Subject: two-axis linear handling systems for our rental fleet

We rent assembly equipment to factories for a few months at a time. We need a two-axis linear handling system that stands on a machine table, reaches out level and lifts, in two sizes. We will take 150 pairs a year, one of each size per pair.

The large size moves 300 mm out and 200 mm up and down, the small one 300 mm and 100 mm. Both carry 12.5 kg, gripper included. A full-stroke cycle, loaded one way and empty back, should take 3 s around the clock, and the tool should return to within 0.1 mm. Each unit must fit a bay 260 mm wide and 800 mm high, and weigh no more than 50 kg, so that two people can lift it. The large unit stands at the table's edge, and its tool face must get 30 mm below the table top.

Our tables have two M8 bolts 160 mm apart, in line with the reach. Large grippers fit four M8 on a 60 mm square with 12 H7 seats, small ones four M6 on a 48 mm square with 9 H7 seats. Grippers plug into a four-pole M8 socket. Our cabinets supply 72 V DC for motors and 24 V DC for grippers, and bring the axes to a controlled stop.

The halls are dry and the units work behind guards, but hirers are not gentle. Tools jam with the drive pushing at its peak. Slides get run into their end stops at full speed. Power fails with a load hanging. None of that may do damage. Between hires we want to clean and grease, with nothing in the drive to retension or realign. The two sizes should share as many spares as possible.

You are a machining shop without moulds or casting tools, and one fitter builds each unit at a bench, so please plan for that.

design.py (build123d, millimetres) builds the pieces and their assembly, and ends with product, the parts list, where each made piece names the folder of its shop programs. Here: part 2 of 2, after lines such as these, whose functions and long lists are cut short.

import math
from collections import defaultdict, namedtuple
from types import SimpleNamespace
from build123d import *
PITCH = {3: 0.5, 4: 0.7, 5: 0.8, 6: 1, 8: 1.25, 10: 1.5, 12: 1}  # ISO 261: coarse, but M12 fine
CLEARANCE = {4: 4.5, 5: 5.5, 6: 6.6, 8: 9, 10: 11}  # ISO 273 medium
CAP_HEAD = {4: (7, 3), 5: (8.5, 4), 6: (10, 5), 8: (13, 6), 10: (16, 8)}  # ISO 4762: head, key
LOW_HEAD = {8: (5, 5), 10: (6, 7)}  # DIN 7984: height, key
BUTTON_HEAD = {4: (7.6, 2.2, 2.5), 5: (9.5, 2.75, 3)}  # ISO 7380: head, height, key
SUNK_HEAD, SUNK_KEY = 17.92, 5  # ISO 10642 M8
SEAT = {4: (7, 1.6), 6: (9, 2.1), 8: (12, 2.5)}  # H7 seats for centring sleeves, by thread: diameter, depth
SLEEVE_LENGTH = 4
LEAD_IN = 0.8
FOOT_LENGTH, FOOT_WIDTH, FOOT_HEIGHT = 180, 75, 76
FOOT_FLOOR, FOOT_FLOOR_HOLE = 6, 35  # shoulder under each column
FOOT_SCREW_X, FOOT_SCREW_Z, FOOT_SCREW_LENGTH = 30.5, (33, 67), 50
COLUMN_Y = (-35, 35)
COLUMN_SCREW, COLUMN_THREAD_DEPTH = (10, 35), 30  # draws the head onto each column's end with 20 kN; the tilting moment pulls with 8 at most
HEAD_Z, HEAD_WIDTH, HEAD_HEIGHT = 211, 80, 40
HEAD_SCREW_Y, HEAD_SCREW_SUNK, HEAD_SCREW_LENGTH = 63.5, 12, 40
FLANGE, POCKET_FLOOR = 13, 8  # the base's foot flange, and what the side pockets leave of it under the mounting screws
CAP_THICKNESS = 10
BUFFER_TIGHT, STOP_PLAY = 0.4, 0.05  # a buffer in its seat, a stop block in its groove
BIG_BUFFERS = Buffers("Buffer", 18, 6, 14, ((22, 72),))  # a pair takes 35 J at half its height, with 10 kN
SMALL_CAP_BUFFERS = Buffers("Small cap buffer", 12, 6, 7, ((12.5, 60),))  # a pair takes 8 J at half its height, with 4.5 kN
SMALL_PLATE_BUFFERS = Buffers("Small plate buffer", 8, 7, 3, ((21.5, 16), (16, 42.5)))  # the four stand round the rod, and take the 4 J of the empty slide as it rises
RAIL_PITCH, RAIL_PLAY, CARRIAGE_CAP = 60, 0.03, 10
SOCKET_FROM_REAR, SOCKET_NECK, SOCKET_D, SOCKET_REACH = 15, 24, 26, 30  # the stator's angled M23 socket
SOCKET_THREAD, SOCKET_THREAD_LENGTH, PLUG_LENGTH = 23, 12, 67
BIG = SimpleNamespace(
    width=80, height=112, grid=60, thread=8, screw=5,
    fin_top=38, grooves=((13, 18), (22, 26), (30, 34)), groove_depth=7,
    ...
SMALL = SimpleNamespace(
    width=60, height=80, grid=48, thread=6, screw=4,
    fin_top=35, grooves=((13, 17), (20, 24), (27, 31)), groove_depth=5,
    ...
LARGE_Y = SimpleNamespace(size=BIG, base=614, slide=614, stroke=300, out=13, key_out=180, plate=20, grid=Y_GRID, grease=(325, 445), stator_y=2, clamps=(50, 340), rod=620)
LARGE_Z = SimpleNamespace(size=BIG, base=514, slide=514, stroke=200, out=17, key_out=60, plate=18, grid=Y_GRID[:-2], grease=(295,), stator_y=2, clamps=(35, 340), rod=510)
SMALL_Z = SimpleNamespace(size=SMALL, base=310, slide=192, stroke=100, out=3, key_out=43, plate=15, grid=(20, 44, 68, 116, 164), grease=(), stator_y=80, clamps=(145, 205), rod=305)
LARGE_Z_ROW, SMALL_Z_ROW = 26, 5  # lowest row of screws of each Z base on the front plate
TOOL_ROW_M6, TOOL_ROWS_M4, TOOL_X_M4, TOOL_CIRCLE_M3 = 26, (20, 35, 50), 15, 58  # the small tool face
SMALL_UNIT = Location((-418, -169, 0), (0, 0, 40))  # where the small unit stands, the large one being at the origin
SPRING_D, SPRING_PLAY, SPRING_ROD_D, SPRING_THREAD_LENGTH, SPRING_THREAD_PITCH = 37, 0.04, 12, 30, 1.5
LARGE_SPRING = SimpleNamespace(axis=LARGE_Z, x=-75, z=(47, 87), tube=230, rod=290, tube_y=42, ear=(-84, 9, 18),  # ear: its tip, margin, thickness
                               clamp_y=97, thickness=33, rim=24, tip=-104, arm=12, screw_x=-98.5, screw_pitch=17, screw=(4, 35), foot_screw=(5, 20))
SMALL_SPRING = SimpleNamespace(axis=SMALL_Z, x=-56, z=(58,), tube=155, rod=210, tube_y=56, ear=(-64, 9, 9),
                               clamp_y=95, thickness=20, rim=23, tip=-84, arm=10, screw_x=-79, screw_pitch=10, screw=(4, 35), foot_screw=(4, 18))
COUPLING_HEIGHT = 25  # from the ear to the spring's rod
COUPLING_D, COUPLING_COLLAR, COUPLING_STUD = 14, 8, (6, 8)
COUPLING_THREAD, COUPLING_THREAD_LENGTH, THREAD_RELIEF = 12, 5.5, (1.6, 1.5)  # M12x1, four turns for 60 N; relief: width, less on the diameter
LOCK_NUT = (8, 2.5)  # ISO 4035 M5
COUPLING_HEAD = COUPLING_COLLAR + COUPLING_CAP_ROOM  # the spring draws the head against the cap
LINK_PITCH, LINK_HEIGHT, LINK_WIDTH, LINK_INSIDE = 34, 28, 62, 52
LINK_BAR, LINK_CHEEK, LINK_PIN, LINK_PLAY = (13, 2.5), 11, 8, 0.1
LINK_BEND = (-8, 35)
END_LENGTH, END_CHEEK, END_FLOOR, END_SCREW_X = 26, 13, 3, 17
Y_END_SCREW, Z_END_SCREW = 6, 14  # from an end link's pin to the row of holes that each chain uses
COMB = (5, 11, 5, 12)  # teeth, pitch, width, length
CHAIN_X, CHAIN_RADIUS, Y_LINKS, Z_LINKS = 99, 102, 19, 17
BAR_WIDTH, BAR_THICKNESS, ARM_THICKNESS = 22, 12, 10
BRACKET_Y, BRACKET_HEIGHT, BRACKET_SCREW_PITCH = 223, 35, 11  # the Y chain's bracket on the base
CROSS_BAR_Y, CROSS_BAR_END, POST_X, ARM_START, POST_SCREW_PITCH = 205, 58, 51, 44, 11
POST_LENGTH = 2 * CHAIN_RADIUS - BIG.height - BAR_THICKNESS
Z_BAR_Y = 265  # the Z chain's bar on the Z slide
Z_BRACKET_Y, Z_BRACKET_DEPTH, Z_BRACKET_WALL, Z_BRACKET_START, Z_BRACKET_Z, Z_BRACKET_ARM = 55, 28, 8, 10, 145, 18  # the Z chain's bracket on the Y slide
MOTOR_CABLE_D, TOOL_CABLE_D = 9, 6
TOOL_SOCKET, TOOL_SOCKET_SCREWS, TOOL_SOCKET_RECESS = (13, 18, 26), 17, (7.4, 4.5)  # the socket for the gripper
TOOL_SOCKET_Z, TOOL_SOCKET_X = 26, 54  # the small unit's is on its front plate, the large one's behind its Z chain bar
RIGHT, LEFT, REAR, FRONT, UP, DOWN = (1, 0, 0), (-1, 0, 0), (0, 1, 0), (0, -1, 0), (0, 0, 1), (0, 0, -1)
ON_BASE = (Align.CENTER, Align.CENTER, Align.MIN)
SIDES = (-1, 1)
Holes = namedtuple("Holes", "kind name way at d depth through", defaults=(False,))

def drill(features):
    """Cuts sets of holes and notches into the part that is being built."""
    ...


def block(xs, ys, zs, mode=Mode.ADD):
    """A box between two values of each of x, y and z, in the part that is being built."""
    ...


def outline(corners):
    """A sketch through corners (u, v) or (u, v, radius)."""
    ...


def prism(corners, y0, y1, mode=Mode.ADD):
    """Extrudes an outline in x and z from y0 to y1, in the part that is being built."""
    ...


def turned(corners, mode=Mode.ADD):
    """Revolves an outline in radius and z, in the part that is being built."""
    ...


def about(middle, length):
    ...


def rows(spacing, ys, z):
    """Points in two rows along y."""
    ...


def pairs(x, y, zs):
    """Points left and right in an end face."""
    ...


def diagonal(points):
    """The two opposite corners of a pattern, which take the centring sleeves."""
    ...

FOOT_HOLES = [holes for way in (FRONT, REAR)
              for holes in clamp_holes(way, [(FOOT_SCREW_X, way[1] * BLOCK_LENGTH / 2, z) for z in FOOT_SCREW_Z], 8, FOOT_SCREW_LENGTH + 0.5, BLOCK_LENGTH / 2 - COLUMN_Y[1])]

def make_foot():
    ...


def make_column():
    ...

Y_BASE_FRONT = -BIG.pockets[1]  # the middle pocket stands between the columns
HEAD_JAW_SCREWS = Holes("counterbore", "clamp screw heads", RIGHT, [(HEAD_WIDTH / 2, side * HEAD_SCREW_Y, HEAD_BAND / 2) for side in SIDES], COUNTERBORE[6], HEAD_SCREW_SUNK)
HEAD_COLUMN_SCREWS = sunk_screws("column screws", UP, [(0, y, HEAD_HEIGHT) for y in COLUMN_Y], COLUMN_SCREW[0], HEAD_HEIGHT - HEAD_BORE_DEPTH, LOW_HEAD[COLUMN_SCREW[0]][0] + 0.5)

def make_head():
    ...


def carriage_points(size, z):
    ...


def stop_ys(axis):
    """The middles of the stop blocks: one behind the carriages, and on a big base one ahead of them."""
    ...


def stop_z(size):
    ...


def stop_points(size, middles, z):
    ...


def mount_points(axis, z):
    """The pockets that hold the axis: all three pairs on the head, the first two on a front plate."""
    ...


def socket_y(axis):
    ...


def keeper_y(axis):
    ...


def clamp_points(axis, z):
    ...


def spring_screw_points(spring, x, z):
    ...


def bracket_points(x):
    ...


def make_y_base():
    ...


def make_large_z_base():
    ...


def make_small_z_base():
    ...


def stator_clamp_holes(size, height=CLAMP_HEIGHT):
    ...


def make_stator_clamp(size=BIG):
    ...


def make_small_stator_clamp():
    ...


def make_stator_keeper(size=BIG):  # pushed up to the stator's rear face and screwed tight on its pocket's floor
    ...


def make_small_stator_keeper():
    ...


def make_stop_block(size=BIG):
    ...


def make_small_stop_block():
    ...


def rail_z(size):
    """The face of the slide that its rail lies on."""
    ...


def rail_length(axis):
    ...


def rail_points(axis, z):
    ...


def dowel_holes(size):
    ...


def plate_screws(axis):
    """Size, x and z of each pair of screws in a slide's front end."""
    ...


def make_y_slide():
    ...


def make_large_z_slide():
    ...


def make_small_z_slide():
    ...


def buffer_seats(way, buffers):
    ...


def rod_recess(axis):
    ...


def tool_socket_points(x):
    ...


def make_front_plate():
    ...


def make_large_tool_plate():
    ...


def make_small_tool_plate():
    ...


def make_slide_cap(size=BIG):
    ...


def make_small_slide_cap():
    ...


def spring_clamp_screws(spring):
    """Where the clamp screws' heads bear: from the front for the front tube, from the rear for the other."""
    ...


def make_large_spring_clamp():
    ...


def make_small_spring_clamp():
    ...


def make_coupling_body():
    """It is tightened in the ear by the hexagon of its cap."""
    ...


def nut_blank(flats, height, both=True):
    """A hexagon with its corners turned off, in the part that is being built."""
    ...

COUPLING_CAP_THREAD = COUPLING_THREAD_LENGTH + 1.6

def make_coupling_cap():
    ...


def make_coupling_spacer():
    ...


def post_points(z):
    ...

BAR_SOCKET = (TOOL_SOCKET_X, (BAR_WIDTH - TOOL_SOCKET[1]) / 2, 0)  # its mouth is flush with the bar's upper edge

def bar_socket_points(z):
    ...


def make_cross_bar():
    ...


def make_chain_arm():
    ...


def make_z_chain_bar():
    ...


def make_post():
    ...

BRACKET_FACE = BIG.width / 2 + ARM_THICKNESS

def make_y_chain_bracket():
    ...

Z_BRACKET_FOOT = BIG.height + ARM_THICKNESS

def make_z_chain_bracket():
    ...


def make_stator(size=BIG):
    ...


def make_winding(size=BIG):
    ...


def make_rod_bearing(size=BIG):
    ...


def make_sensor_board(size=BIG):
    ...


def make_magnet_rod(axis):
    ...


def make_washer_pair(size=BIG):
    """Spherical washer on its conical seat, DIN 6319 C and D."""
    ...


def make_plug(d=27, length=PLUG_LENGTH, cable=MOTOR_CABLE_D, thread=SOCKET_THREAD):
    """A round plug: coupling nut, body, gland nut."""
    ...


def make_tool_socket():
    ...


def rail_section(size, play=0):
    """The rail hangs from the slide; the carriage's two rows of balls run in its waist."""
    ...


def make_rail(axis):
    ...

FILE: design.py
def make_carriage(size=BIG):
    (width, length, height), z = size.carriage, size.seat_z
    points = rows(size.carriage_holes[0], about(0, size.carriage_holes[1]), z)
    with BuildPart() as carriage:
        block(about(0, size.carriage_body if size is BIG else width - 1), about(0, length), (z + 1, z + height))  # end caps with their wipers and lubricating elements
        block(about(0, width), about(0, length - 2 * CARRIAGE_CAP), (z, z + (size.carriage_flange if size is BIG else height)))
        prism(rail_section(size, RAIL_PLAY), *about(0, length), Mode.SUBTRACT)
        drill([Holes("drill", "screws", DOWN, points, *((CLEARANCE[5], size.carriage_flange) if size is BIG else (4, 8)))])
    return carriage.part


def make_buffer(kind=BIG_BUFFERS):
    with BuildPart() as buffer:
        Cylinder((kind.d + BUFFER_TIGHT) / 2, kind.seat + kind.proud, align=ON_BASE)
        fillet(buffer.edges().sort_by(Axis.Z)[-1], 1.5)
        chamfer(buffer.edges().sort_by(Axis.Z)[0], LEAD_IN)
    return buffer.part


def make_centring_sleeve():
    with BuildPart() as sleeve:
        Cylinder(SEAT[6][0] / 2 - 0.005, SLEEVE_LENGTH)
        chamfer(sleeve.edges().filter_by(GeomType.CIRCLE), 0.3)
        Hole(CLEARANCE[6] / 2)
    return sleeve.part


# ---------------------------------------------------------------- bought: magnetic springs and chains
def make_spring_tube(spring):
    radius, bore = (SPRING_D - SPRING_PLAY) / 2, SPRING_ROD_D / 2 + 0.05
    turns = [k * SPRING_THREAD_PITCH for k in range(int(SPRING_THREAD_LENGTH / SPRING_THREAD_PITCH))]
    thread = [corner for z in turns for corner in ((radius - 0.8, z), (radius, z + SPRING_THREAD_PITCH / 2))]
    with BuildPart() as tube:
        turned([(bore, 0), *thread, (radius, spring.tube - 1), (radius - 1, spring.tube), (bore, spring.tube)])
    return tube.part


def make_spring_rod(spring):
    with BuildPart() as rod:
        Cylinder(SPRING_ROD_D / 2, spring.rod, align=ON_BASE)
        chamfer(rod.edges().filter_by(GeomType.CIRCLE), 0.5)
        for side in SIDES:
            for zs in ((0, 8), (spring.rod - 8, spring.rod)):
                block((side * 5, side * SPRING_ROD_D), about(0, SPRING_ROD_D), zs, Mode.SUBTRACT)  # spanner flats
        Hole(2.5, 12)
    return rod.part


def link_end(y, way):
    """The stop faces at a link's joint, from the outside of the bend to its inside."""
    outer, inner = (y + way * (0.02 + LINK_HEIGHT / 2 * math.tan(math.radians(abs(angle) / 2))) for angle in LINK_BEND)
    return [(outer, -LINK_HEIGHT / 2), (y + way * 0.02, 0), (inner, LINK_HEIGHT / 2)]


def link_sides(corners, eye=None, pin=None):
    """Both side plates of a link, in the part that is being built: an outer cheek with an eye, an inner one with a pin."""
    inner, middle, outer = LINK_INSIDE / 2, (LINK_INSIDE + LINK_WIDTH) / 4, LINK_WIDTH / 2
    for side in SIDES:
        def disc(y, radius, x0, x1, mode=Mode.ADD):
            with Locations((side * (x0 + x1) / 2, y, 0)):
                Cylinder(radius, x1 - x0, rotation=(0, 90, 0), mode=mode)

        extrude(Plane.YZ.offset(side * inner) * outline(corners), outer - inner, (side, 0, 0))
        if eye is not None:
            disc(eye, LINK_CHEEK + 2 * LINK_PLAY, inner, middle + LINK_PLAY / 2, Mode.SUBTRACT)
            disc(eye, LINK_CHEEK, middle + LINK_PLAY / 2, outer)
            disc(eye, (LINK_PIN + LINK_PLAY) / 2, inner, outer, Mode.SUBTRACT)
        if pin is not None:
            disc(pin, LINK_CHEEK + 2 * LINK_PLAY, middle - LINK_PLAY / 2, outer, Mode.SUBTRACT)
            disc(pin, LINK_CHEEK, inner, middle - LINK_PLAY / 2)
            disc(pin, LINK_PIN / 2, inner, outer - 1)


def make_chain_link():
    with BuildPart() as link:
        link_sides([*link_end(0, 1), *reversed(link_end(LINK_PITCH, -1))], eye=0, pin=LINK_PITCH)
        with Locations(*((0, LINK_PITCH / 2, side * (LINK_HEIGHT - LINK_BAR[1]) / 2) for side in SIDES)):
            Box(LINK_INSIDE, *LINK_BAR)
    return link.part


def make_chain_end(way):
    """An end link with its comb for cable ties. way -1: the first, its floor on the outside of the bend; 1: the last, its floor on the inside."""
    floor, end, (teeth, pitch, width, length) = (way * LINK_HEIGHT / 2, way * (LINK_HEIGHT / 2 - END_FLOOR)), way * END_LENGTH, COMB
    nose = [(way * LINK_PIN, -way * LINK_HEIGHT / 2), (way * END_CHEEK, -way * LINK_PIN), (way * END_CHEEK, way * LINK_HEIGHT / 2)]
    with BuildPart() as link:
        link_sides([*link_end(0, way), *nose[::-way]], **{"eye" if way > 0 else "pin": 0})
        block(about(0, LINK_INSIDE), (way * 8, end), floor)
        block(about(0, LINK_INSIDE - 4), (way * (Y_END_SCREW - 4.5), end), floor)
        for k in range(teeth):
            x = (k - (teeth - 1) / 2) * pitch
            block(about(x, width), (end, end + way * length), floor)
            block(about(x, width + 2), (end + way * (length - 2), end + way * length), floor)
        drill([Holes("drill", "screws", (0, 0, way), rows(2 * END_SCREW_X, [way * Y_END_SCREW, way * Z_END_SCREW], floor[0]), CLEARANCE[4], END_FLOOR)])
    return link.part


# ---------------------------------------------------------------- bought: fasteners
def make_screw(standard, d, length):
    """The origin is the middle of the face that bears, or of a countersunk head's top; the shank points down."""
    tip = [(0, -length), (d / 2 - 0.12 * d, -length), (d / 2, 0.12 * d - length)]
    if standard == "ISO10642":
        top, key, head = 0, SUNK_KEY, [(d / 2, (d - SUNK_HEAD) / 2), (SUNK_HEAD / 2, 0)]
    elif standard == "ISO7380":
        across, top, key = BUTTON_HEAD[d]
        head = [(d / 2, 0), (across / 2, 0), (across / 2, 0.15 * top), (0.45 * across, 0.4 * top), (0.25 * across + 0.3, top)]
    else:
        across, (top, key) = CAP_HEAD[d][0], LOW_HEAD[d] if standard == "DIN7984" else (d, CAP_HEAD[d][1])
        head = [(d / 2, 0), (across / 2, 0), (across / 2, 0.9 * top), (0.45 * across, top)]
    with BuildPart() as screw:
        turned([*tip, *head, (0, top)])
        with BuildSketch(Plane.XY.offset(top)):
            RegularPolygon(key / 2, 6, major_radius=False)
        extrude(amount=-0.55 * (top or d * 0.8), mode=Mode.SUBTRACT)
    return screw.part


def make_lock_nut():
    with BuildPart() as nut:
        nut_blank(*LOCK_NUT)
        Hole(2.5)
    return nut.part


def make_dowel(d, length):
    with BuildPart() as dowel:
        Cylinder(d / 2, length, align=ON_BASE)
        chamfer(dowel.edges().filter_by(GeomType.CIRCLE), d / 10)
    return dowel.part


# ---------------------------------------------------------------- where every copy stands, and the order in which it is fitted
PLACES, BODIES, JOINS, JOINTS, LOOPS, STOPS, DRIVES, TOOLS, CABLES, CHAINS = defaultdict(list), defaultdict(list, frame=[]), [], [], [], [], [], [], [], {}


def point(frame, at):
    return [round(v, 3) for v in (frame * Pos(*at)).position]


def heading(frame, way):
    return [round(v, 5) for v in (frame * Pos(*way)).position - frame.position]


def put(piece, body, *places):
    """Stands copies of a piece on a body, and gives their names."""
    names = [f"{piece}-{len(PLACES[piece]) + k + 1}" for k in range(len(places))]
    PLACES[piece] += places
    BODIES[body] += names
    return names


def standing(frame, way, points, sunk=0):
    """Places on a face, with z out of it."""
    return [frame * Plane(at, z_dir=way).location * Pos(0, 0, -sunk) for at in points]


def step(names, frame, way, travel):
    return {"put": names, "from": heading(frame, way), "travel": travel}


def group(name, steps, frame, way, travel):
    """A unit that is built aside, and then fitted."""
    return [{"group": name, "steps": steps}, step(["@" + name], frame, way, travel)]


def screws(size, body, frame, way, points, sunk=0, kind="Screw", travel=10):
    return step(put(f"{kind} M{size[0]}x{size[1]}", body, *standing(frame, way, points, sunk)), frame, way, size[1] + sunk + travel)


def buffers(kind, body, frame, way, host):
    names = put(kind.piece, body, *standing(frame, way, buffer_seats(way, kind).at, kind.seat))
    JOINS.extend([name, host, "press"] for name in names)
    return names


def end_screws(pattern, body, frame, way, y, thickness):
    lengths = {CAP_THICKNESS: 16, SMALL_Z.plate: 20}
    return [screws((d, lengths.get(thickness, 25)), body, frame, way, pairs(x, y, [z]), d + 0.5) for d, x, z in pattern]


def fit_pedestal(unit):
    head_frame = unit * Pos(0, 0, HEAD_Z)
    foot, head = put("Foot", "frame", unit), put("Head", "frame", head_frame)
    columns = put("Column", "frame", *(unit * Pos(0, y, FOOT_FLOOR) for y in COLUMN_Y))
    JOINS.extend([column, clamp, "clamp"] for column in columns for clamp in foot + head)
    steps = [step(foot, unit, UP, 10), step(columns, unit, UP, FOOT_HEIGHT)]
    steps += [screws((8, FOOT_SCREW_LENGTH), "frame", unit, holes.way, holes.at) for holes in FOOT_HOLES if holes.kind == "tap"]
    recesses = HEAD_COLUMN_SCREWS[0]
    return [*steps, step(head, unit, UP, HEAD_HEIGHT), screws(COLUMN_SCREW, "frame", head_frame, UP, recesses.at, recesses.depth, "Low head screw"),
            screws((6, HEAD_SCREW_LENGTH), "frame", head_frame, RIGHT, HEAD_JAW_SCREWS.at, HEAD_SCREW_SUNK)]


def fit_axis(name, axis, on, frame, base_piece, slide_piece, plate_piece, rated, peak, speed):
    """One axis: it is built and tried lying on the bench, and then screwed whole to the body that carries it. Gives the steps, its slide's frame, and its end plate."""
    size, small = axis.size, "Small " if axis.size is SMALL else ""
    moving, slide_frame, stator_frame = f"{name} slide", frame * Pos(0, -axis.out, 0), frame * Pos(0, axis.stator_y, size.motor_z)
    order = []

    def sized(piece):
        return small + piece.lower() if small else piece

    def built_aside(part, steps, way, travel):
        built, fitted = group(f"{name} {part}", steps, frame, way, travel)
        order.append(built)
        return fitted

    # the base, with carriages, stops and motor
    base = put(base_piece, on, frame)
    carriages = put(sized("Carriage"), on, *(frame * Pos(0, y, 0) for y in size.carriages))
    stops = put(sized("Stop block"), on, *(frame * Pos(0, y, stop_z(size)) for y in stop_ys(axis)))
    bench = [step(base, frame, UP, 10), step(carriages + stops, frame, UP, 30), screws(size.stop_screw, on, frame, UP, stop_points(size, stop_ys(axis), stop_z(size) + size.stop[2]))]
    if size is BIG:
        bench.append(screws(size.carriage_screw, on, frame, UP, carriage_points(size, size.seat_z + size.carriage_flange)))
    else:
        bench.append(screws(size.carriage_screw, on, frame, DOWN, carriage_points(size, 0), size.seat_z - size.carriage_floor))
    motor = [put(sized(piece), on, stator_frame)[0] for piece in ("Stator", "Winding", "Rod bearing", "Sensor board")]
    rod = put(f"Magnet rod {axis.rod}", moving, slide_frame * Pos(0, size.washer[1], size.motor_z))
    clamps = put(sized("Stator clamp"), on, *(frame * Pos(0, y, 0) for y in axis.clamps))
    keeper = put(sized("Stator keeper"), on, frame * Pos(0, keeper_y(axis), 0))
    JOINS.extend([motor[0], clamp, "clamp"] for clamp in clamps)
    bench += [step(motor + rod, frame, REAR, axis.base + 20), step(clamps + keeper, frame, DOWN, 20),
              screws(size.clamp_screw[:2], on, frame, DOWN, clamp_points(axis, 0), stator_clamp_holes(size)[0].depth)]

    # the slide, with its rail
    slide = put(slide_piece, moving, slide_frame)
    rail = put(f"Rail {rail_length(axis)}", moving, slide_frame)
    d, length = size.dowel[:2]
    dowels = put(f"Dowel {d}x{length}", moving, *standing(slide_frame, FRONT, dowel_holes(size).at, length / 2))
    JOINS.extend([dowel, slide[0], "press"] for dowel in dowels)
    steps = [step(slide, frame, UP, 10), step(rail, frame, DOWN, size.height - size.skirt_z),
             screws(size.rail_screw, moving, slide_frame, DOWN, rail_points(axis, rail_z(size) - size.rail[1]), size.rail_recess[1]), step(dowels, frame, FRONT, length)]
    bench.append(built_aside("slide", steps, REAR, axis.base + 40))

    # the end plate comes with the rod's screw, on which both pairs of washers hang; a spanner holds the rod while that is tightened
    plate, recess = put(plate_piece, moving, slide_frame), rod_recess(axis)
    front_buffers = buffers(size.plate_buffers, moving, slide_frame, REAR, plate[0])
    washers = put(sized("Aligning washers"), moving, *standing(slide_frame, REAR, [(0, 0, size.motor_z)]), *standing(slide_frame, FRONT, recess.at, recess.depth))
    steps = [step(plate, frame, FRONT, 10), step(front_buffers, frame, REAR, 12), step(washers[1:], frame, FRONT, 20),
             screws((size.rod_thread, size.rod_screw_length), moving, slide_frame, FRONT, recess.at, recess.depth - size.washer[1], "Low head screw"), step(washers[:1], frame, REAR, 30)]
    bench += [built_aside("plate", steps, FRONT, 40), *end_screws(plate_screws(axis), moving, slide_frame, FRONT, -axis.plate, axis.plate)]

    # the cap, which shuts the slide in between its stops
    cap_frame = slide_frame * Pos(0, axis.slide, 0)
    cap = put(sized("Slide cap"), moving, cap_frame)
    rear_buffers = buffers(size.cap_buffers, moving, cap_frame, FRONT, cap[0])
    bench += [built_aside("cap", [step(cap, frame, REAR, 10), step(rear_buffers, frame, FRONT, 12)], REAR, axis.base - axis.slide + 40),
              *end_screws(size.end_screws, moving, cap_frame, REAR, CAP_THICKNESS, CAP_THICKNESS)]

    # the whole axis on its sleeves: the screws are set into the pockets from the side; the slide is pushed out to key_out, and they are driven through its key ways
    fitted = built_aside("axis", bench, UP, 20)
    order += [step(put("Centring sleeve", on, *standing(frame, UP, diagonal(mount_points(axis, 0)))), frame, UP, 10), fitted]
    for side in SIDES:
        places = standing(frame, UP, [at for at in mount_points(axis, POCKET_FLOOR) if at[0] * side > 0])
        order.append({"put": put(f"Screw M{size.screw}x{size.mount_length}", on, *places),
                      "path": [heading(frame, (0, 0, size.mount_length + 1)), heading(frame, (side * 2 * size.pocket_d, 0, 0))]})
    order.append(step(put("Motor plug", on, *standing(frame, FRONT, [(0, socket_y(axis) - SOCKET_REACH, -size.socket_drop)])), frame, FRONT, 20))

    ends = [out - axis.out for out in travel(axis)]
    JOINTS.append({"name": name, "type": "slide", "on": on, "moves": moving, "at": point(frame, (0, size.carriages[0], rail_z(size) - size.rail[1] / 2)), "axis": heading(frame, FRONT), "range": ends})
    STOPS.extend([{"joint": name, "at": ends[0], "between": [front_buffers[0], (stops if size is BIG else base)[0]]}, {"joint": name, "at": ends[1], "between": [rear_buffers[0], stops[-1]]}])
    DRIVES.append({"joint": name, "by": [motor[0], rod[0]], "rated": rated, "peak": peak, "speed": speed})
    return order, slide_frame, plate[0]


def fit_springs(unit_name, spring, on, moving, frame, slide_frame):
    size, name = spring.axis.size, unit_name.capitalize()
    clamp = put(f"{name} spring clamp", on, frame)
    order = [step(clamp, frame, LEFT, 20), screws(spring.foot_screw, on, frame, LEFT, spring_screw_points(spring, -size.width / 2 - spring.arm, FLANGE / 2))]
    for k, z in enumerate(spring.z):
        ear, = standing(slide_frame, REAR, [(spring.x, 0, z)])
        tube = put(f"{name} spring tube", on, *standing(frame, REAR, [(spring.x, spring.tube_y, z)]))
        JOINS.append([tube[0], clamp[0], "clamp"])
        steps = [step(tube + put(f"{name} spring rod", moving, ear * Pos(0, 0, COUPLING_HEIGHT)), ear, UP, 10),
                 step(put("Lock nut", moving, ear * Pos(0, 0, COUPLING_HEIGHT - LOCK_NUT[1])), ear, DOWN, 10),
                 step(put("Coupling spacer", moving, ear * Pos(0, 0, COUPLING_HEAD)), ear, DOWN, 10),
                 step(put("Coupling cap", moving, ear * Pos(0, 0, COUPLING_COLLAR)), ear, DOWN, 10),
                 screws((5, 16), moving, ear, DOWN, [(0, 0, COUPLING_HEAD)], kind="Button screw")]
        order += [step(put("Coupling body", moving, ear), ear, UP, 15), *group(f"{unit_name} spring {k + 1}", steps, ear, UP, spring.tube)]
    return order + [screws(spring.screw, on, frame, way, points) for way, points in spring_clamp_screws(spring)]


def chain_pins(count, lead):
    """The pins of a chain that runs out along y, turns through a half circle and comes back to end lead past its start."""
    def laid(centre):
        def on_path(s):
            turn = min(max(s - centre, 0) / CHAIN_RADIUS, math.pi)
            return min(s, centre) + CHAIN_RADIUS * math.sin(turn) - max(s - centre - math.pi * CHAIN_RADIUS, 0), CHAIN_RADIUS * (1 - math.cos(turn))

        pins, s = [(0, 0)], 0
        for _ in range(count):
            s += LINK_PITCH
            for _ in range(6):
                s += LINK_PITCH - math.dist(on_path(s), pins[-1])
            pins.append(on_path(s))
        return pins

    centre = (count * LINK_PITCH - math.pi * CHAIN_RADIUS - lead) / 2
    for _ in range(8):
        centre -= (laid(centre)[-1][0] + lead) / 2
    return laid(centre)


def link_angles(pins):
    return [math.degrees(math.atan2(abs(b[1] - a[1]), b[0] - a[0])) for a, b in zip(pins, pins[1:])]


def joint_angles(count, lead):
    angles = [0, *link_angles(chain_pins(count, lead))]
    return [b - a for a, b in zip(angles, angles[1:])]


def fit_chain(name, count, lead, grows, frame, first, last, screw_y):
    """A chain from one body to another; lead grows or shrinks as the axis of that name runs out. Gives the steps and the links' bodies and frames."""
    pins, last_frame = chain_pins(count, lead), frame * Pos(0, -lead, 2 * CHAIN_RADIUS) * Rot(180, 0, 0)
    bodies = [f"{name} chain link {k + 1}" for k in range(count)]
    frames = [frame * Pos(0, *pin) * Rot(angle, 0, 0) for pin, angle in zip(pins, link_angles(pins))]
    links = [put("Chain link", body, place)[0] for body, place in zip(bodies, frames)]
    for on, body, place, bend in zip([first, *bodies], bodies, frames, joint_angles(count, lead)):
        JOINTS.append({"name": body, "type": "hinge", "on": on, "moves": body, "at": point(place, (0, 0, 0)), "axis": heading(frame, RIGHT),
                       "range": [round(stop - bend, 2) for stop in LINK_BEND], "limp": True})
    LOOPS.append({"between": [bodies[-1], last], "at": point(last_frame, (0, 0, 0)), "axis": heading(frame, RIGHT)})
    CHAINS[name] = count, lead, grows, bodies
    order = []
    for piece, body, place, way in (("First chain end", first, frame, -1), ("Last chain end", last, last_frame, 1)):
        order += [step(put(piece, body, place), place, (0, 0, -way), 20),
                  screws((4, 10), body, place, (0, 0, -way), rows(2 * END_SCREW_X, [way * screw_y], way * (LINK_HEIGHT / 2 - END_FLOOR)), kind="Button screw")]
    order += [{"put": links[k::2], "in_place": "opened"} for k in (0, 1)]  # the chain comes assembled, and only its end cheeks are sprung over the pins
    return order, [(first, frame * Pos(0, -END_LENGTH - COMB[3] - LINK_PITCH / 2, 0)), *zip(bodies, frames), (last, last_frame * Pos(0, END_LENGTH, 0))]


def via(body, frame, at, way):
    return [body, point(frame, at), heading(frame, way)]


def through_chain(run, x):
    return [via(body, frame, (x, LINK_PITCH / 2, 0), REAR) for body, frame in run]


def cable(d, through):
    CABLES.append({"d": d, "finish": "black rubber", "through": through})


def fit_unit(name, unit, y_axis, spring):
    large, title, z_axis = spring is LARGE_SPRING, name.capitalize(), spring.axis
    y_name, z_name = f"{name} Y", f"{name} Z"
    y_body, z_body = f"{y_name} slide", f"{z_name} slide"
    y_base = unit * Pos(0, Y_BASE_FRONT, HEAD_Z + HEAD_HEIGHT)
    order = fit_pedestal(unit)
    steps, y_slide, _ = fit_axis(y_name, y_axis, "frame", y_base, "Y base", "Y slide", "Front plate", 200, 1024, 2100)
    order += steps
    z_base = y_slide * Pos(0, -y_axis.plate, (LARGE_Z_ROW if large else SMALL_Z_ROW) - z_axis.size.pockets[0]) * Rot(90, 0, 0)
    steps, z_slide, tool_plate = fit_axis(z_name, z_axis, y_body, z_base, f"{title} Z base", f"{title} Z slide", f"{title} tool plate", *((200, 1024, 2100) if large else (51, 255, 3200)))
    order += steps + fit_springs(name, spring, y_body, z_body, z_base, z_slide)
    TOOLS.append({"on": tool_plate, "at": point(z_slide, (0, -z_axis.plate, (LARGE_Z_ROW if large else TOOL_ROW_M6) + z_axis.size.grid / 2)), "payload_kg": 12.5})  # rated for these strokes

    # the Y chain, from its bracket on the base to the arm above the slide
    bar = y_slide * Pos(0, CROSS_BAR_Y, BIG.height)
    arm = bar * Pos(0, 0, BAR_THICKNESS + POST_LENGTH)
    steps = [step(put("Post", y_body, bar * Pos(POST_X + ARM_THICKNESS / 2, 0, BAR_THICKNESS) * Rot(0, -90, 0)), bar, UP, 10),
             step(put("Cross bar", y_body, bar), bar, DOWN, 10), screws((4, 16), y_body, bar, DOWN, post_points(0), 4.5),
             step(put("Chain arm", y_body, arm), bar, UP, 10), screws((4, 16), y_body, arm, UP, post_points(ARM_THICKNESS), 4.5)]
    order += [step(put("Y chain bracket", "frame", y_base), y_base, RIGHT, 20), screws((4, 25), "frame", y_base, RIGHT, bracket_points(BRACKET_FACE)),
              *group(f"{name} chain post", steps, bar, UP, 20), screws((8, 25), y_body, bar, UP, rows(BIG.grid, [0], BAR_THICKNESS), kind="Countersunk screw")]
    chain = y_base * Pos(CHAIN_X, BRACKET_Y, ARM_THICKNESS + LINK_HEIGHT / 2)
    steps, y_run = fit_chain(y_name, Y_LINKS, BRACKET_Y - CROSS_BAR_Y - Y_END_SCREW + y_axis.out, 1, chain, "frame", y_body, Y_END_SCREW)
    order += steps

    # cables, which come down behind the rear column and end in plugs on the table
    def from_table(piece, x, d, length):
        place, = standing(unit, FRONT, [(x, FOOT_LENGTH / 2 + 45 + length, d / 2)])
        order.append(step(put(piece, "frame", place), unit, UP, 10))
        return [via("frame", place, (0, 0, length), UP), via("frame", unit, ((x - aside) / 3, 82, 85), UP), via("frame", unit, ((x - aside) / 3, 82, 125), UP)]

    def under_bracket(x, drop):
        return [via("frame", unit, (CHAIN_X / 2 + x / 2, 46, 192 - drop), (0.55, -0.55, 0.6)), via("frame", unit, (CHAIN_X + x - 14, 6, 243), (0.45, 0, 0.9))]

    def at_plug(axis, body, frame):
        return via(body, frame, (0, socket_y(axis) - SOCKET_REACH - PLUG_LENGTH, -axis.size.socket_drop), REAR)

    aside, motor_x, tool_x = (-58, 12, 21) if large else (47, -20, -11)  # the cables lie along one side plate of the chain
    level = at_plug(z_axis, y_body, z_base)[1][2] - y_slide.position.Z - 32  # of the Z motor's cable above the Y slide's base, one bend under its plug
    cable(MOTOR_CABLE_D, [*from_table("Cable plug", aside - 29, 27, PLUG_LENGTH), via("frame", unit, (-8, 95, 200), (0, 0.6, 0.8)), at_plug(y_axis, "frame", y_base)])
    cable(MOTOR_CABLE_D, [*from_table("Cable plug", aside, 27, PLUG_LENGTH), *under_bracket(motor_x, 0), *through_chain(y_run, motor_x),
                          via(y_body, y_slide, ((CHAIN_X + motor_x) / 2, 102, (2 * CHAIN_RADIUS + 24 + level) / 2), (-0.8, -0.5, -0.1) if large else (-0.55, -0.35, -0.75)),
                          via(y_body, y_slide, (0, z_axis.size.socket_drop - y_axis.plate + 32, level), FRONT), at_plug(z_axis, y_body, z_base)])
    tool_way = [*from_table("Tool cable plug", aside + 26, 15, 45), *under_bracket(tool_x, 9), *through_chain(y_run, tool_x)]
    if large:  # the Z chain, from its bar on the Z slide to its bracket on the Y slide, takes the gripper's cable on to its socket on that bar
        bar = z_slide * Pos(0, Z_BAR_Y, BIG.height)
        order += [step(put("Z chain bar", z_body, bar), bar, UP, 20), screws((8, 25), z_body, bar, UP, rows(BIG.grid, [0], BAR_THICKNESS), kind="Countersunk screw"),
                  step(put("Z chain bracket", y_body, y_slide), y_slide, UP, 20), screws((8, 25), y_body, y_slide, UP, rows(BIG.grid, [Z_BRACKET_Y], Z_BRACKET_FOOT))]
        lead = bar.position.Z - point(y_slide, (0, 0, Z_BRACKET_Z))[2]
        steps, z_run = fit_chain(z_name, Z_LINKS, lead, -1, bar * Pos(CHAIN_X, Z_END_SCREW, -LINK_HEIGHT / 2) * Rot(0, 180, 0), z_body, y_body, Z_END_SCREW)
        socket = bar * Plane(BAR_SOCKET, DOWN, LEFT).location
        order += [step(put("Tool socket", z_body, socket), socket, RIGHT, 20), screws((4, 16), z_body, bar, DOWN, bar_socket_points(-TOOL_SOCKET[0]), TOOL_SOCKET_RECESS[1]), *steps]
        loop = (CHAIN_X + tool_x - TOOL_SOCKET_X) / 2  # radius of the cable's turn from the comb up to the socket
        tool_way += [via(y_body, y_slide, (CHAIN_X + tool_x, 140, 180), DOWN), via(y_body, y_slide, (CHAIN_X + tool_x, 113, 88), FRONT),
                     *([body, at, [-v for v in way]] for body, at, way in reversed(through_chain(z_run, -tool_x))),
                     via(z_body, bar, (TOOL_SOCKET_X + loop, Z_END_SCREW - END_LENGTH - COMB[3] - loop, -LINK_HEIGHT / 2 + END_FLOOR), LEFT),
                     via(z_body, socket, (TOOL_SOCKET[0] / 2, TOOL_SOCKET[1], 0), FRONT)]
    else:  # no Z chain: the gripper's socket is on the front plate
        socket = y_slide * Pos(BIG.width / 2, -y_axis.plate / 2, TOOL_SOCKET_Z)
        order += [step(put("Tool socket", y_body, socket), socket, RIGHT, 20), screws((4, 16), y_body, y_slide, RIGHT, tool_socket_points(BIG.width / 2 + TOOL_SOCKET[0]), TOOL_SOCKET_RECESS[1])]
        tool_way += [via(y_body, y_slide, (62, 130, 165), (-0.2, -0.3, -0.9)), via(y_body, socket, (TOOL_SOCKET[0] / 2, 70, 6), (0, -0.95, -0.3)), via(y_body, socket, (TOOL_SOCKET[0] / 2, TOOL_SOCKET[1], 0), FRONT)]
    cable(TOOL_CABLE_D, tool_way)
    return order


ORDER = fit_unit("large", Location(), LARGE_Y, LARGE_SPRING) + fit_unit("small", SMALL_UNIT, LARGE_Y, SMALL_SPRING)


def pick_and_place():
    stations = [(0, 0, 0, 0), (0, 125, 280, 0), (0, 125, 280, 100), (0, 0, 0, 0), (280, 0, 0, 0), (280, 125, 0, 100), (280, 0, 0, 0), (0, 0, 0, 0)]
    names, parts, moves = ("large Y", "large Z", "small Y", "small Z"), 6, []
    for start, end in zip(stations, stations[1:]):
        for k in range(1, parts + 1):
            share = (1 - math.cos(math.pi * k / parts)) / 2
            move = {name: round(a + (b - a) * share, 2) for name, a, b in zip(names, start, end)}
            for name, (count, lead, grows, joints) in CHAINS.items():
                bends = zip(joints, joint_angles(count, lead + grows * move[name]), joint_angles(count, lead))
                move.update({joint: round(now - drawn, 2) for n, (joint, now, drawn) in enumerate(bends) if n not in (6, 9)})
            moves.append({"move": move, "seconds": 0.15, "steady": True})
    return moves


def copies(piece, shape):
    return [place * shape for place in PLACES[piece]]


def screw_copies(piece):
    standard = {"Screw": "ISO4762", "Button screw": "ISO7380", "Countersunk screw": "ISO10642", "Low head screw": "DIN7984"}
    kind, _, size = piece.partition(" M")
    return copies(piece, make_screw(standard[kind], *map(int, size.split("x"))))


if __name__ == "__main__":
    assembly = Compound(children=[
        *copies("Foot", make_foot()),  # Foot
        *copies("Column", make_column()),  # Column
        *copies("Head", make_head()),  # Head
        *copies("Y base", make_y_base()),  # Y base
        *copies("Large Z base", make_large_z_base()),  # Large Z base
        *copies("Small Z base", make_small_z_base()),  # Small Z base
        *copies("Y slide", make_y_slide()),  # Y slide
        *copies("Large Z slide", make_large_z_slide()),  # Large Z slide

        *copies("Small Z slide", make_small_z_slide()),  # Small Z slide
        *copies("Front plate", make_front_plate()),  # Front plate
        *copies("Large tool plate", make_large_tool_plate()),  # Large tool plate
        *copies("Small tool plate", make_small_tool_plate()),  # Small tool plate
        *copies("Slide cap", make_slide_cap()),  # Slide cap
        *copies("Small slide cap", make_small_slide_cap()),  # Small slide cap
        *copies("Stator clamp", make_stator_clamp()),  # Stator clamp
        *copies("Small stator clamp", make_small_stator_clamp()),  # Small stator clamp
        *copies("Stator keeper", make_stator_keeper()),  # Stator keeper
        *copies("Small stator keeper", make_small_stator_keeper()),  # Small stator keeper
        *copies("Stop block", make_stop_block()),  # Stop block
        *copies("Small stop block", make_small_stop_block()),  # Small stop block
        *copies("Large spring clamp", make_large_spring_clamp()),  # Large spring clamp
        *copies("Small spring clamp", make_small_spring_clamp()),  # Small spring clamp
        *copies("Coupling body", make_coupling_body()),  # Coupling body
        *copies("Coupling cap", make_coupling_cap()),  # Coupling cap
        *copies("Coupling spacer", make_coupling_spacer()),  # Coupling spacer
        *copies("Y chain bracket", make_y_chain_bracket()),  # Y chain bracket
        *copies("Cross bar", make_cross_bar()),  # Cross bar
        *copies("Post", make_post()),  # Post
        *copies("Chain arm", make_chain_arm()),  # Chain arm
        *copies("Z chain bar", make_z_chain_bar()),  # Z chain bar
        *copies("Z chain bracket", make_z_chain_bracket()),  # Z chain bracket
        *copies("Stator", make_stator()),  # Stator
        *copies("Winding", make_winding()),  # Winding
        *copies("Rod bearing", make_rod_bearing()),  # Rod bearing
        *copies("Sensor board", make_sensor_board()),  # Sensor board
        *copies("Magnet rod 510", make_magnet_rod(LARGE_Z)),  # Magnet rod 510
        *copies("Magnet rod 620", make_magnet_rod(LARGE_Y)),  # Magnet rod 620
        *copies("Small stator", make_stator(SMALL)),  # Small stator
        *copies("Small winding", make_winding(SMALL)),  # Small winding
        *copies("Small rod bearing", make_rod_bearing(SMALL)),  # Small rod bearing
        *copies("Small sensor board", make_sensor_board(SMALL)),  # Small sensor board
        *copies("Magnet rod 305", make_magnet_rod(SMALL_Z)),  # Magnet rod 305
        *copies("Aligning washers", make_washer_pair()),  # Aligning washers
        *copies("Small aligning washers", make_washer_pair(SMALL)),  # Small aligning washers
        *copies("Rail 600", make_rail(LARGE_Y)),  # Rail 600
        *copies("Rail 500", make_rail(LARGE_Z)),  # Rail 500
        *copies("Rail 180", make_rail(SMALL_Z)),  # Rail 180
        *copies("Carriage", make_carriage()),  # Carriage
        *copies("Small carriage", make_carriage(SMALL)),  # Small carriage
        *copies("Buffer", make_buffer()),  # Buffer
        *copies("Small cap buffer", make_buffer(SMALL_CAP_BUFFERS)),  # Small cap buffer
        *copies("Small plate buffer", make_buffer(SMALL_PLATE_BUFFERS)),  # Small plate buffer
        *copies("Centring sleeve", make_centring_sleeve()),  # Centring sleeve
        *copies("Large spring tube", make_spring_tube(LARGE_SPRING)),  # Large spring tube
        *copies("Large spring rod", make_spring_rod(LARGE_SPRING)),  # Large spring rod
        *copies("Small spring tube", make_spring_tube(SMALL_SPRING)),  # Small spring tube
        *copies("Small spring rod", make_spring_rod(SMALL_SPRING)),  # Small spring rod
        *copies("Chain link", make_chain_link()),  # Chain link
        *copies("First chain end", make_chain_end(-1)),  # First chain end
        *copies("Last chain end", make_chain_end(1)),  # Last chain end
        *copies("Motor plug", make_plug()),  # Motor plug
        *copies("Cable plug", make_plug()),  # Cable plug
        *copies("Tool cable plug", make_plug(15, 45, TOOL_CABLE_D, 12)),  # Tool cable plug
        *copies("Tool socket", make_tool_socket()),  # Tool socket
        *copies("Lock nut", make_lock_nut()),  # Lock nut
        *copies("Dowel 4x12", make_dowel(4, 12)),  # Dowel 4x12
        *copies("Dowel 3x10", make_dowel(3, 10)),  # Dowel 3x10
        *screw_copies("Button screw M4x10"),  # Button screw M4x10
        *screw_copies("Button screw M5x16"),  # Button screw M5x16
        *screw_copies("Countersunk screw M8x25"),  # Countersunk screw M8x25
        *screw_copies("Low head screw M8x30"),  # Low head screw M8x30
        *screw_copies("Low head screw M10x35"),  # Low head screw M10x35
        *screw_copies("Screw M4x10"),  # Screw M4x10
        *screw_copies("Screw M4x12"),  # Screw M4x12
        *screw_copies("Screw M4x16"),  # Screw M4x16
        *screw_copies("Screw M4x18"),  # Screw M4x18
        *screw_copies("Screw M4x20"),  # Screw M4x20
        *screw_copies("Screw M4x25"),  # Screw M4x25
        *screw_copies("Screw M4x30"),  # Screw M4x30
        *screw_copies("Screw M4x35"),  # Screw M4x35
        *screw_copies("Screw M5x16"),  # Screw M5x16
        *screw_copies("Screw M5x20"),  # Screw M5x20
        *screw_copies("Screw M5x35"),  # Screw M5x35
        *screw_copies("Screw M6x16"),  # Screw M6x16
        *screw_copies("Screw M6x25"),  # Screw M6x25
        *screw_copies("Screw M6x40"),  # Screw M6x40
        *screw_copies("Screw M8x25"),  # Screw M8x25
        *screw_copies("Screw M8x50"),  # Screw M8x50
    ])

    def made(piece, material="aluminium 6061-T6", finish="black anodised", **more):
        return {"folder": piece.lower().replace(" ", "_"), "material": material, "finish": finish, **more}

    def bought(name, material, finish, grams, **more):
        return {"bought": name, "material": material, "finish": finish, "grams": grams, **more}

    def thread(male, d, pitch, start, end):
        return {"male": male, "d": d, "pitch": pitch, "from": list(start), "to": list(end)}

    def motor_pieces(name, size, pieces, grams):
        y, z = size.stator_length - SOCKET_FROM_REAR - SOCKET_REACH, -size.motor_z - size.socket_drop
        looks = (("stainless steel 304", "stainless steel"), ("copper", "copper"), ("acetal (POM)", "white plastic"), ("FR4", "green plastic"))
        parts = {piece: bought(name, *look, mass) for piece, look, mass in zip(pieces, looks, grams)}
        parts[pieces[0]]["threads"] = [thread(True, SOCKET_THREAD, 1, (0, y, z), (0, y - SOCKET_THREAD_LENGTH, z))]
        return parts

    BIG_MOTOR = "tubular linear servo motor 48 x 360, 72 V, 1024 N peak, with Hall position sensors and temperature sensor"
    SMALL_MOTOR = "tubular linear servo motor 37 x 120, 72 V, 255 N peak, with Hall position sensors and temperature sensor"
    CHAIN, RED, STEEL = "energy chain, inside 52 x 23, pitch 34", "#d8101e anodised", "stainless steel"
    pieces = {piece: made(piece) for piece in (
        "Head", "Front plate", "Large tool plate", "Small tool plate", "Slide cap", "Small slide cap", "Stator clamp", "Small stator clamp", "Stop block", "Small stop block",
        "Stator keeper", "Small stator keeper", "Large spring clamp", "Small spring clamp", "Y chain bracket", "Cross bar", "Post", "Chain arm", "Z chain bar", "Z chain bracket")}
    pieces |= {piece: made(piece, "aluminium 6063-T6") for piece in ("Y base", "Large Z base", "Small Z base")}
    pieces |= {piece: made(piece, "aluminium 6063-T6", RED) for piece in ("Y slide", "Large Z slide", "Small Z slide")}
    pieces |= {
        "Foot": made("Foot", finish="aluminium"),
        "Column": made("Column", finish="polished aluminium"),
        "Coupling body": made("Coupling body", "stainless steel 303", STEEL, threads=[
            thread(True, COUPLING_STUD[0], 1, (0, 0, 0), (0, 0, -COUPLING_STUD[1])), thread(True, COUPLING_THREAD, 1, (0, 0, COUPLING_COLLAR), (0, 0, COUPLING_COLLAR + COUPLING_THREAD_LENGTH))]),
        "Coupling cap": made("Coupling cap", "free-cutting steel 11SMnPb30", "blackened steel", threads=[thread(False, COUPLING_THREAD, 1, (0, 0, 0), (0, 0, COUPLING_CAP_THREAD))]),
        "Coupling spacer": made("Coupling spacer", "stainless steel 303", STEEL),
        **motor_pieces(BIG_MOTOR, BIG, ("Stator", "Winding", "Rod bearing", "Sensor board"), (1060, 1735, 78, 5)),
        **motor_pieces(SMALL_MOTOR, SMALL, ("Small stator", "Small winding", "Small rod bearing", "Small sensor board"), (400, 310, 28, 3)),
        **{f"Magnet rod {axis.rod}": bought(BIG_MOTOR if axis.size is BIG else SMALL_MOTOR, "stainless steel 304", STEEL, grams,
                                            threads=[thread(False, axis.size.rod_thread, PITCH[axis.size.rod_thread], (0, 0, 0), (0, 22, 0))])
           for axis, grams in ((LARGE_Z, 2350), (LARGE_Y, 2860), (SMALL_Z, 700))},
        "Aligning washers": bought("spherical washer and conical seat DIN 6319 10.5", "steel C45", "blackened steel", 11),
        "Small aligning washers": bought("spherical washer and conical seat DIN 6319 8.4", "steel C45", "blackened steel", 6),
        **{f"Rail {length}": bought(f"profile rail size {width} x {length}, hardened and ground", "bearing steel 100Cr6", "steel", grams) for width, length, grams in ((20, 600, 1260), (20, 500, 1050), (15, 180, 216))},
        "Carriage": bought("ball carriage size 20, flanged, two rows of caged balls, with wipers and lubricating elements", "bearing steel 100Cr6", "steel", 310),
        "Small carriage": bought("ball carriage size 15, long, 140 N m static in pitch, two rows of caged balls, with wipers and lubricating elements", "bearing steel 100Cr6", "steel", 190, threads=[
            thread(False, 4, PITCH[4], at, (*at[:2], at[2] + 8)) for at in rows(SMALL.carriage_holes[0], about(0, SMALL.carriage_holes[1]), SMALL.seat_z)]),
        **{kind.piece: bought(f"polyurethane push-in buffer, 95 Shore A, for a hole of {kind.d}, {kind.seat + kind.proud} long", "TPU", "black rubber", grams)
           for kind, grams in ((BIG_BUFFERS, 6.3), (SMALL_CAP_BUFFERS, 1.8), (SMALL_PLATE_BUFFERS, 0.6))},
        "Centring sleeve": bought("centring sleeve 9 x 4, hardened and ground", "bearing steel 100Cr6", "steel", 0.9),
        "Chain link": bought(CHAIN, "PA6-GF30", "black plastic", 15),
        "First chain end": bought(CHAIN, "PA6-GF30", "black plastic", 14),
        "Last chain end": bought(CHAIN, "PA6-GF30", "black plastic", 14),
        "Motor plug": bought("M23 hybrid plug, keyed, 630 V, 30 A steady", "zinc", "chrome", 110, threads=[thread(False, SOCKET_THREAD, 1, (0, 0, 0), (0, 0, SOCKET_THREAD_LENGTH))]),
        "Cable plug": bought("M23 hybrid cable plug, keyed, 630 V, 30 A steady", "zinc", "chrome", 110),
        "Tool cable plug": bought("M12 plug, 4 poles, keyed, 24 V 2 A, field-wired", "PA6-GF30", "black plastic", 12),
        "Tool socket": bought("M8 socket, 4 poles, keyed, 24 V 2 A, in a screw-on housing, with its lead", "PA6-GF30", "black plastic", 12),
        "Lock nut": {"bought": "ISO4035 M5", "finish": STEEL},
        "Dowel 4x12": {"bought": "ISO2338 4x12"},
        "Dowel 3x10": {"bought": "ISO2338 3x10"},
    }
    for name, spring, grams in (("Large", LARGE_SPRING, (1320, 220)), ("Small", SMALL_SPRING, (880, 160))):
        unit = f"magnetic spring 37 x {spring.tube}, constant force 60 N"
        pieces[f"{name} spring tube"] = bought(unit, "mild steel S235", "nickel", grams[0])
        pieces[f"{name} spring rod"] = bought(unit, "stainless steel 304", STEEL, grams[1], threads=[thread(False, 5, PITCH[5], (0, 0, 0), (0, 0, 12))])
        pieces[f"{name} tool plate"]["threads"] = [thread(False, COUPLING_STUD[0], 1, (spring.x, 0, z), (spring.x, -spring.ear[2], z)) for z in spring.z]
    for piece in PLACES:
        kind, _, size = piece.partition(" M")
        if kind in ("Screw", "Button screw", "Countersunk screw"):
            pieces[piece] = {"bought": {"Screw": "ISO4762", "Button screw": "ISO7380", "Countersunk screw": "ISO10642"}[kind] + " M" + size, "finish": "zinc steel"}
        elif kind == "Low head screw":
            d, length = map(int, size.split("x"))
            pieces[piece] = bought(f"low head socket screw DIN 7984 M{size}", "bolt steel 23MnB4", "zinc steel", {8: 15, 10: 28}[d], threads=[thread(True, d, PITCH[d], (0, 0, 0), (0, 0, -length))])

    product = {
        "name": "Two-axis linear handling system, small and large size",
        "yearly": 150,
        "pieces": pieces,
        "bodies": dict(BODIES),
        # Every screw is set with medium threadlocker; those of the stop blocks, large Z base, front plates and caps are of class 12.9. A motor's thrust goes into its base through the socket's neck
        # and the keeper. The stator clamps only hold it up in its bore, and are drawn lightly, to 2 kN a screw (small: 0.5).
        "joins": JOINS,
        # The ranges run from buffer to buffer. The strokes of 300, 200 and 100 lie within them, and the drives' limits keep the reserve at each end.
        # The large tool face can go 40 below its foot's sole, so that unit works over the table's edge or an opening.
        "joints": JOINTS,
        "stops": STOPS,
        "loops": LOOPS,
        # The forces are those of the motors as sold; the small unit's Y drive is limited to 600 N. The small Z rod fills its winding over the whole stroke; the big motors fall to about 80% at the far end.
        "drives": DRIVES,
        "tools": TOOLS,
        # The drives, their fuses and the stop circuit stand in a cabinet, which is left out; the unit works inside the machine's guard. For each unit:
        # 72 V DC, 32 A peak (small unit: 19 A, at its limit of 600 N): Y drive -> plug on the table -> cable 1 -> Y motor (three phases; its Hall and temperature sensors on 5 V in the same cable).
        # 72 V DC, 32 A peak (small unit: 15 A): Z drive -> plug -> cable 2, through the Y chain -> Z motor and its sensors.
        # 24 V DC, 2 A: the machine's I/O -> M12 plug -> cable 3, through the chains -> the gripper's socket.
        # The motor cables have 4 x 1.5 mm2; the fourth core and the shield earth the stator. Peaks last under 2 s; the steady current is 7 A at most.
        # After power-up each axis homes gently on its front buffers. That only tells which magnet lies under the Hall sensors; their angle gives the zero.
        # The stop button has the drives brake to rest, and then opens two contactors in the 72 V rail (stop category 1). Without power the windings are shorted.
        # With an open cable the loaded slides fall with 16 J (large) and 8 J (small), and the large Y buffers take its 38 kg at 1.3 m/s.
        # Each cable is tied to the combs at both ends of its chain; the ties aren't drawn
        "cables": CABLES,
        "order": ORDER,
        "show": pick_and_place(),
        "stands": False,
        "mounted": ["Foot-1", "Foot-2"],
        "carries": [{"on": [tool["on"]], "newtons": round(9.81 * tool["payload_kg"])} for tool in TOOLS],
        "spec": {
            "grams": 67000,
            "volts": 72,
            "mates": [["Large tool plate-1", f"holes {BIG.grid}"], ["Small tool plate-1", f"holes {SMALL.grid}"]],
            "loads": [{"on": tool["on"], "newtons": drive["peak"], "way": UP, "at": tool["at"]} for tool, drive in zip(TOOLS, DRIVES[1::2])],  # pressing with the peak force
        },
    }
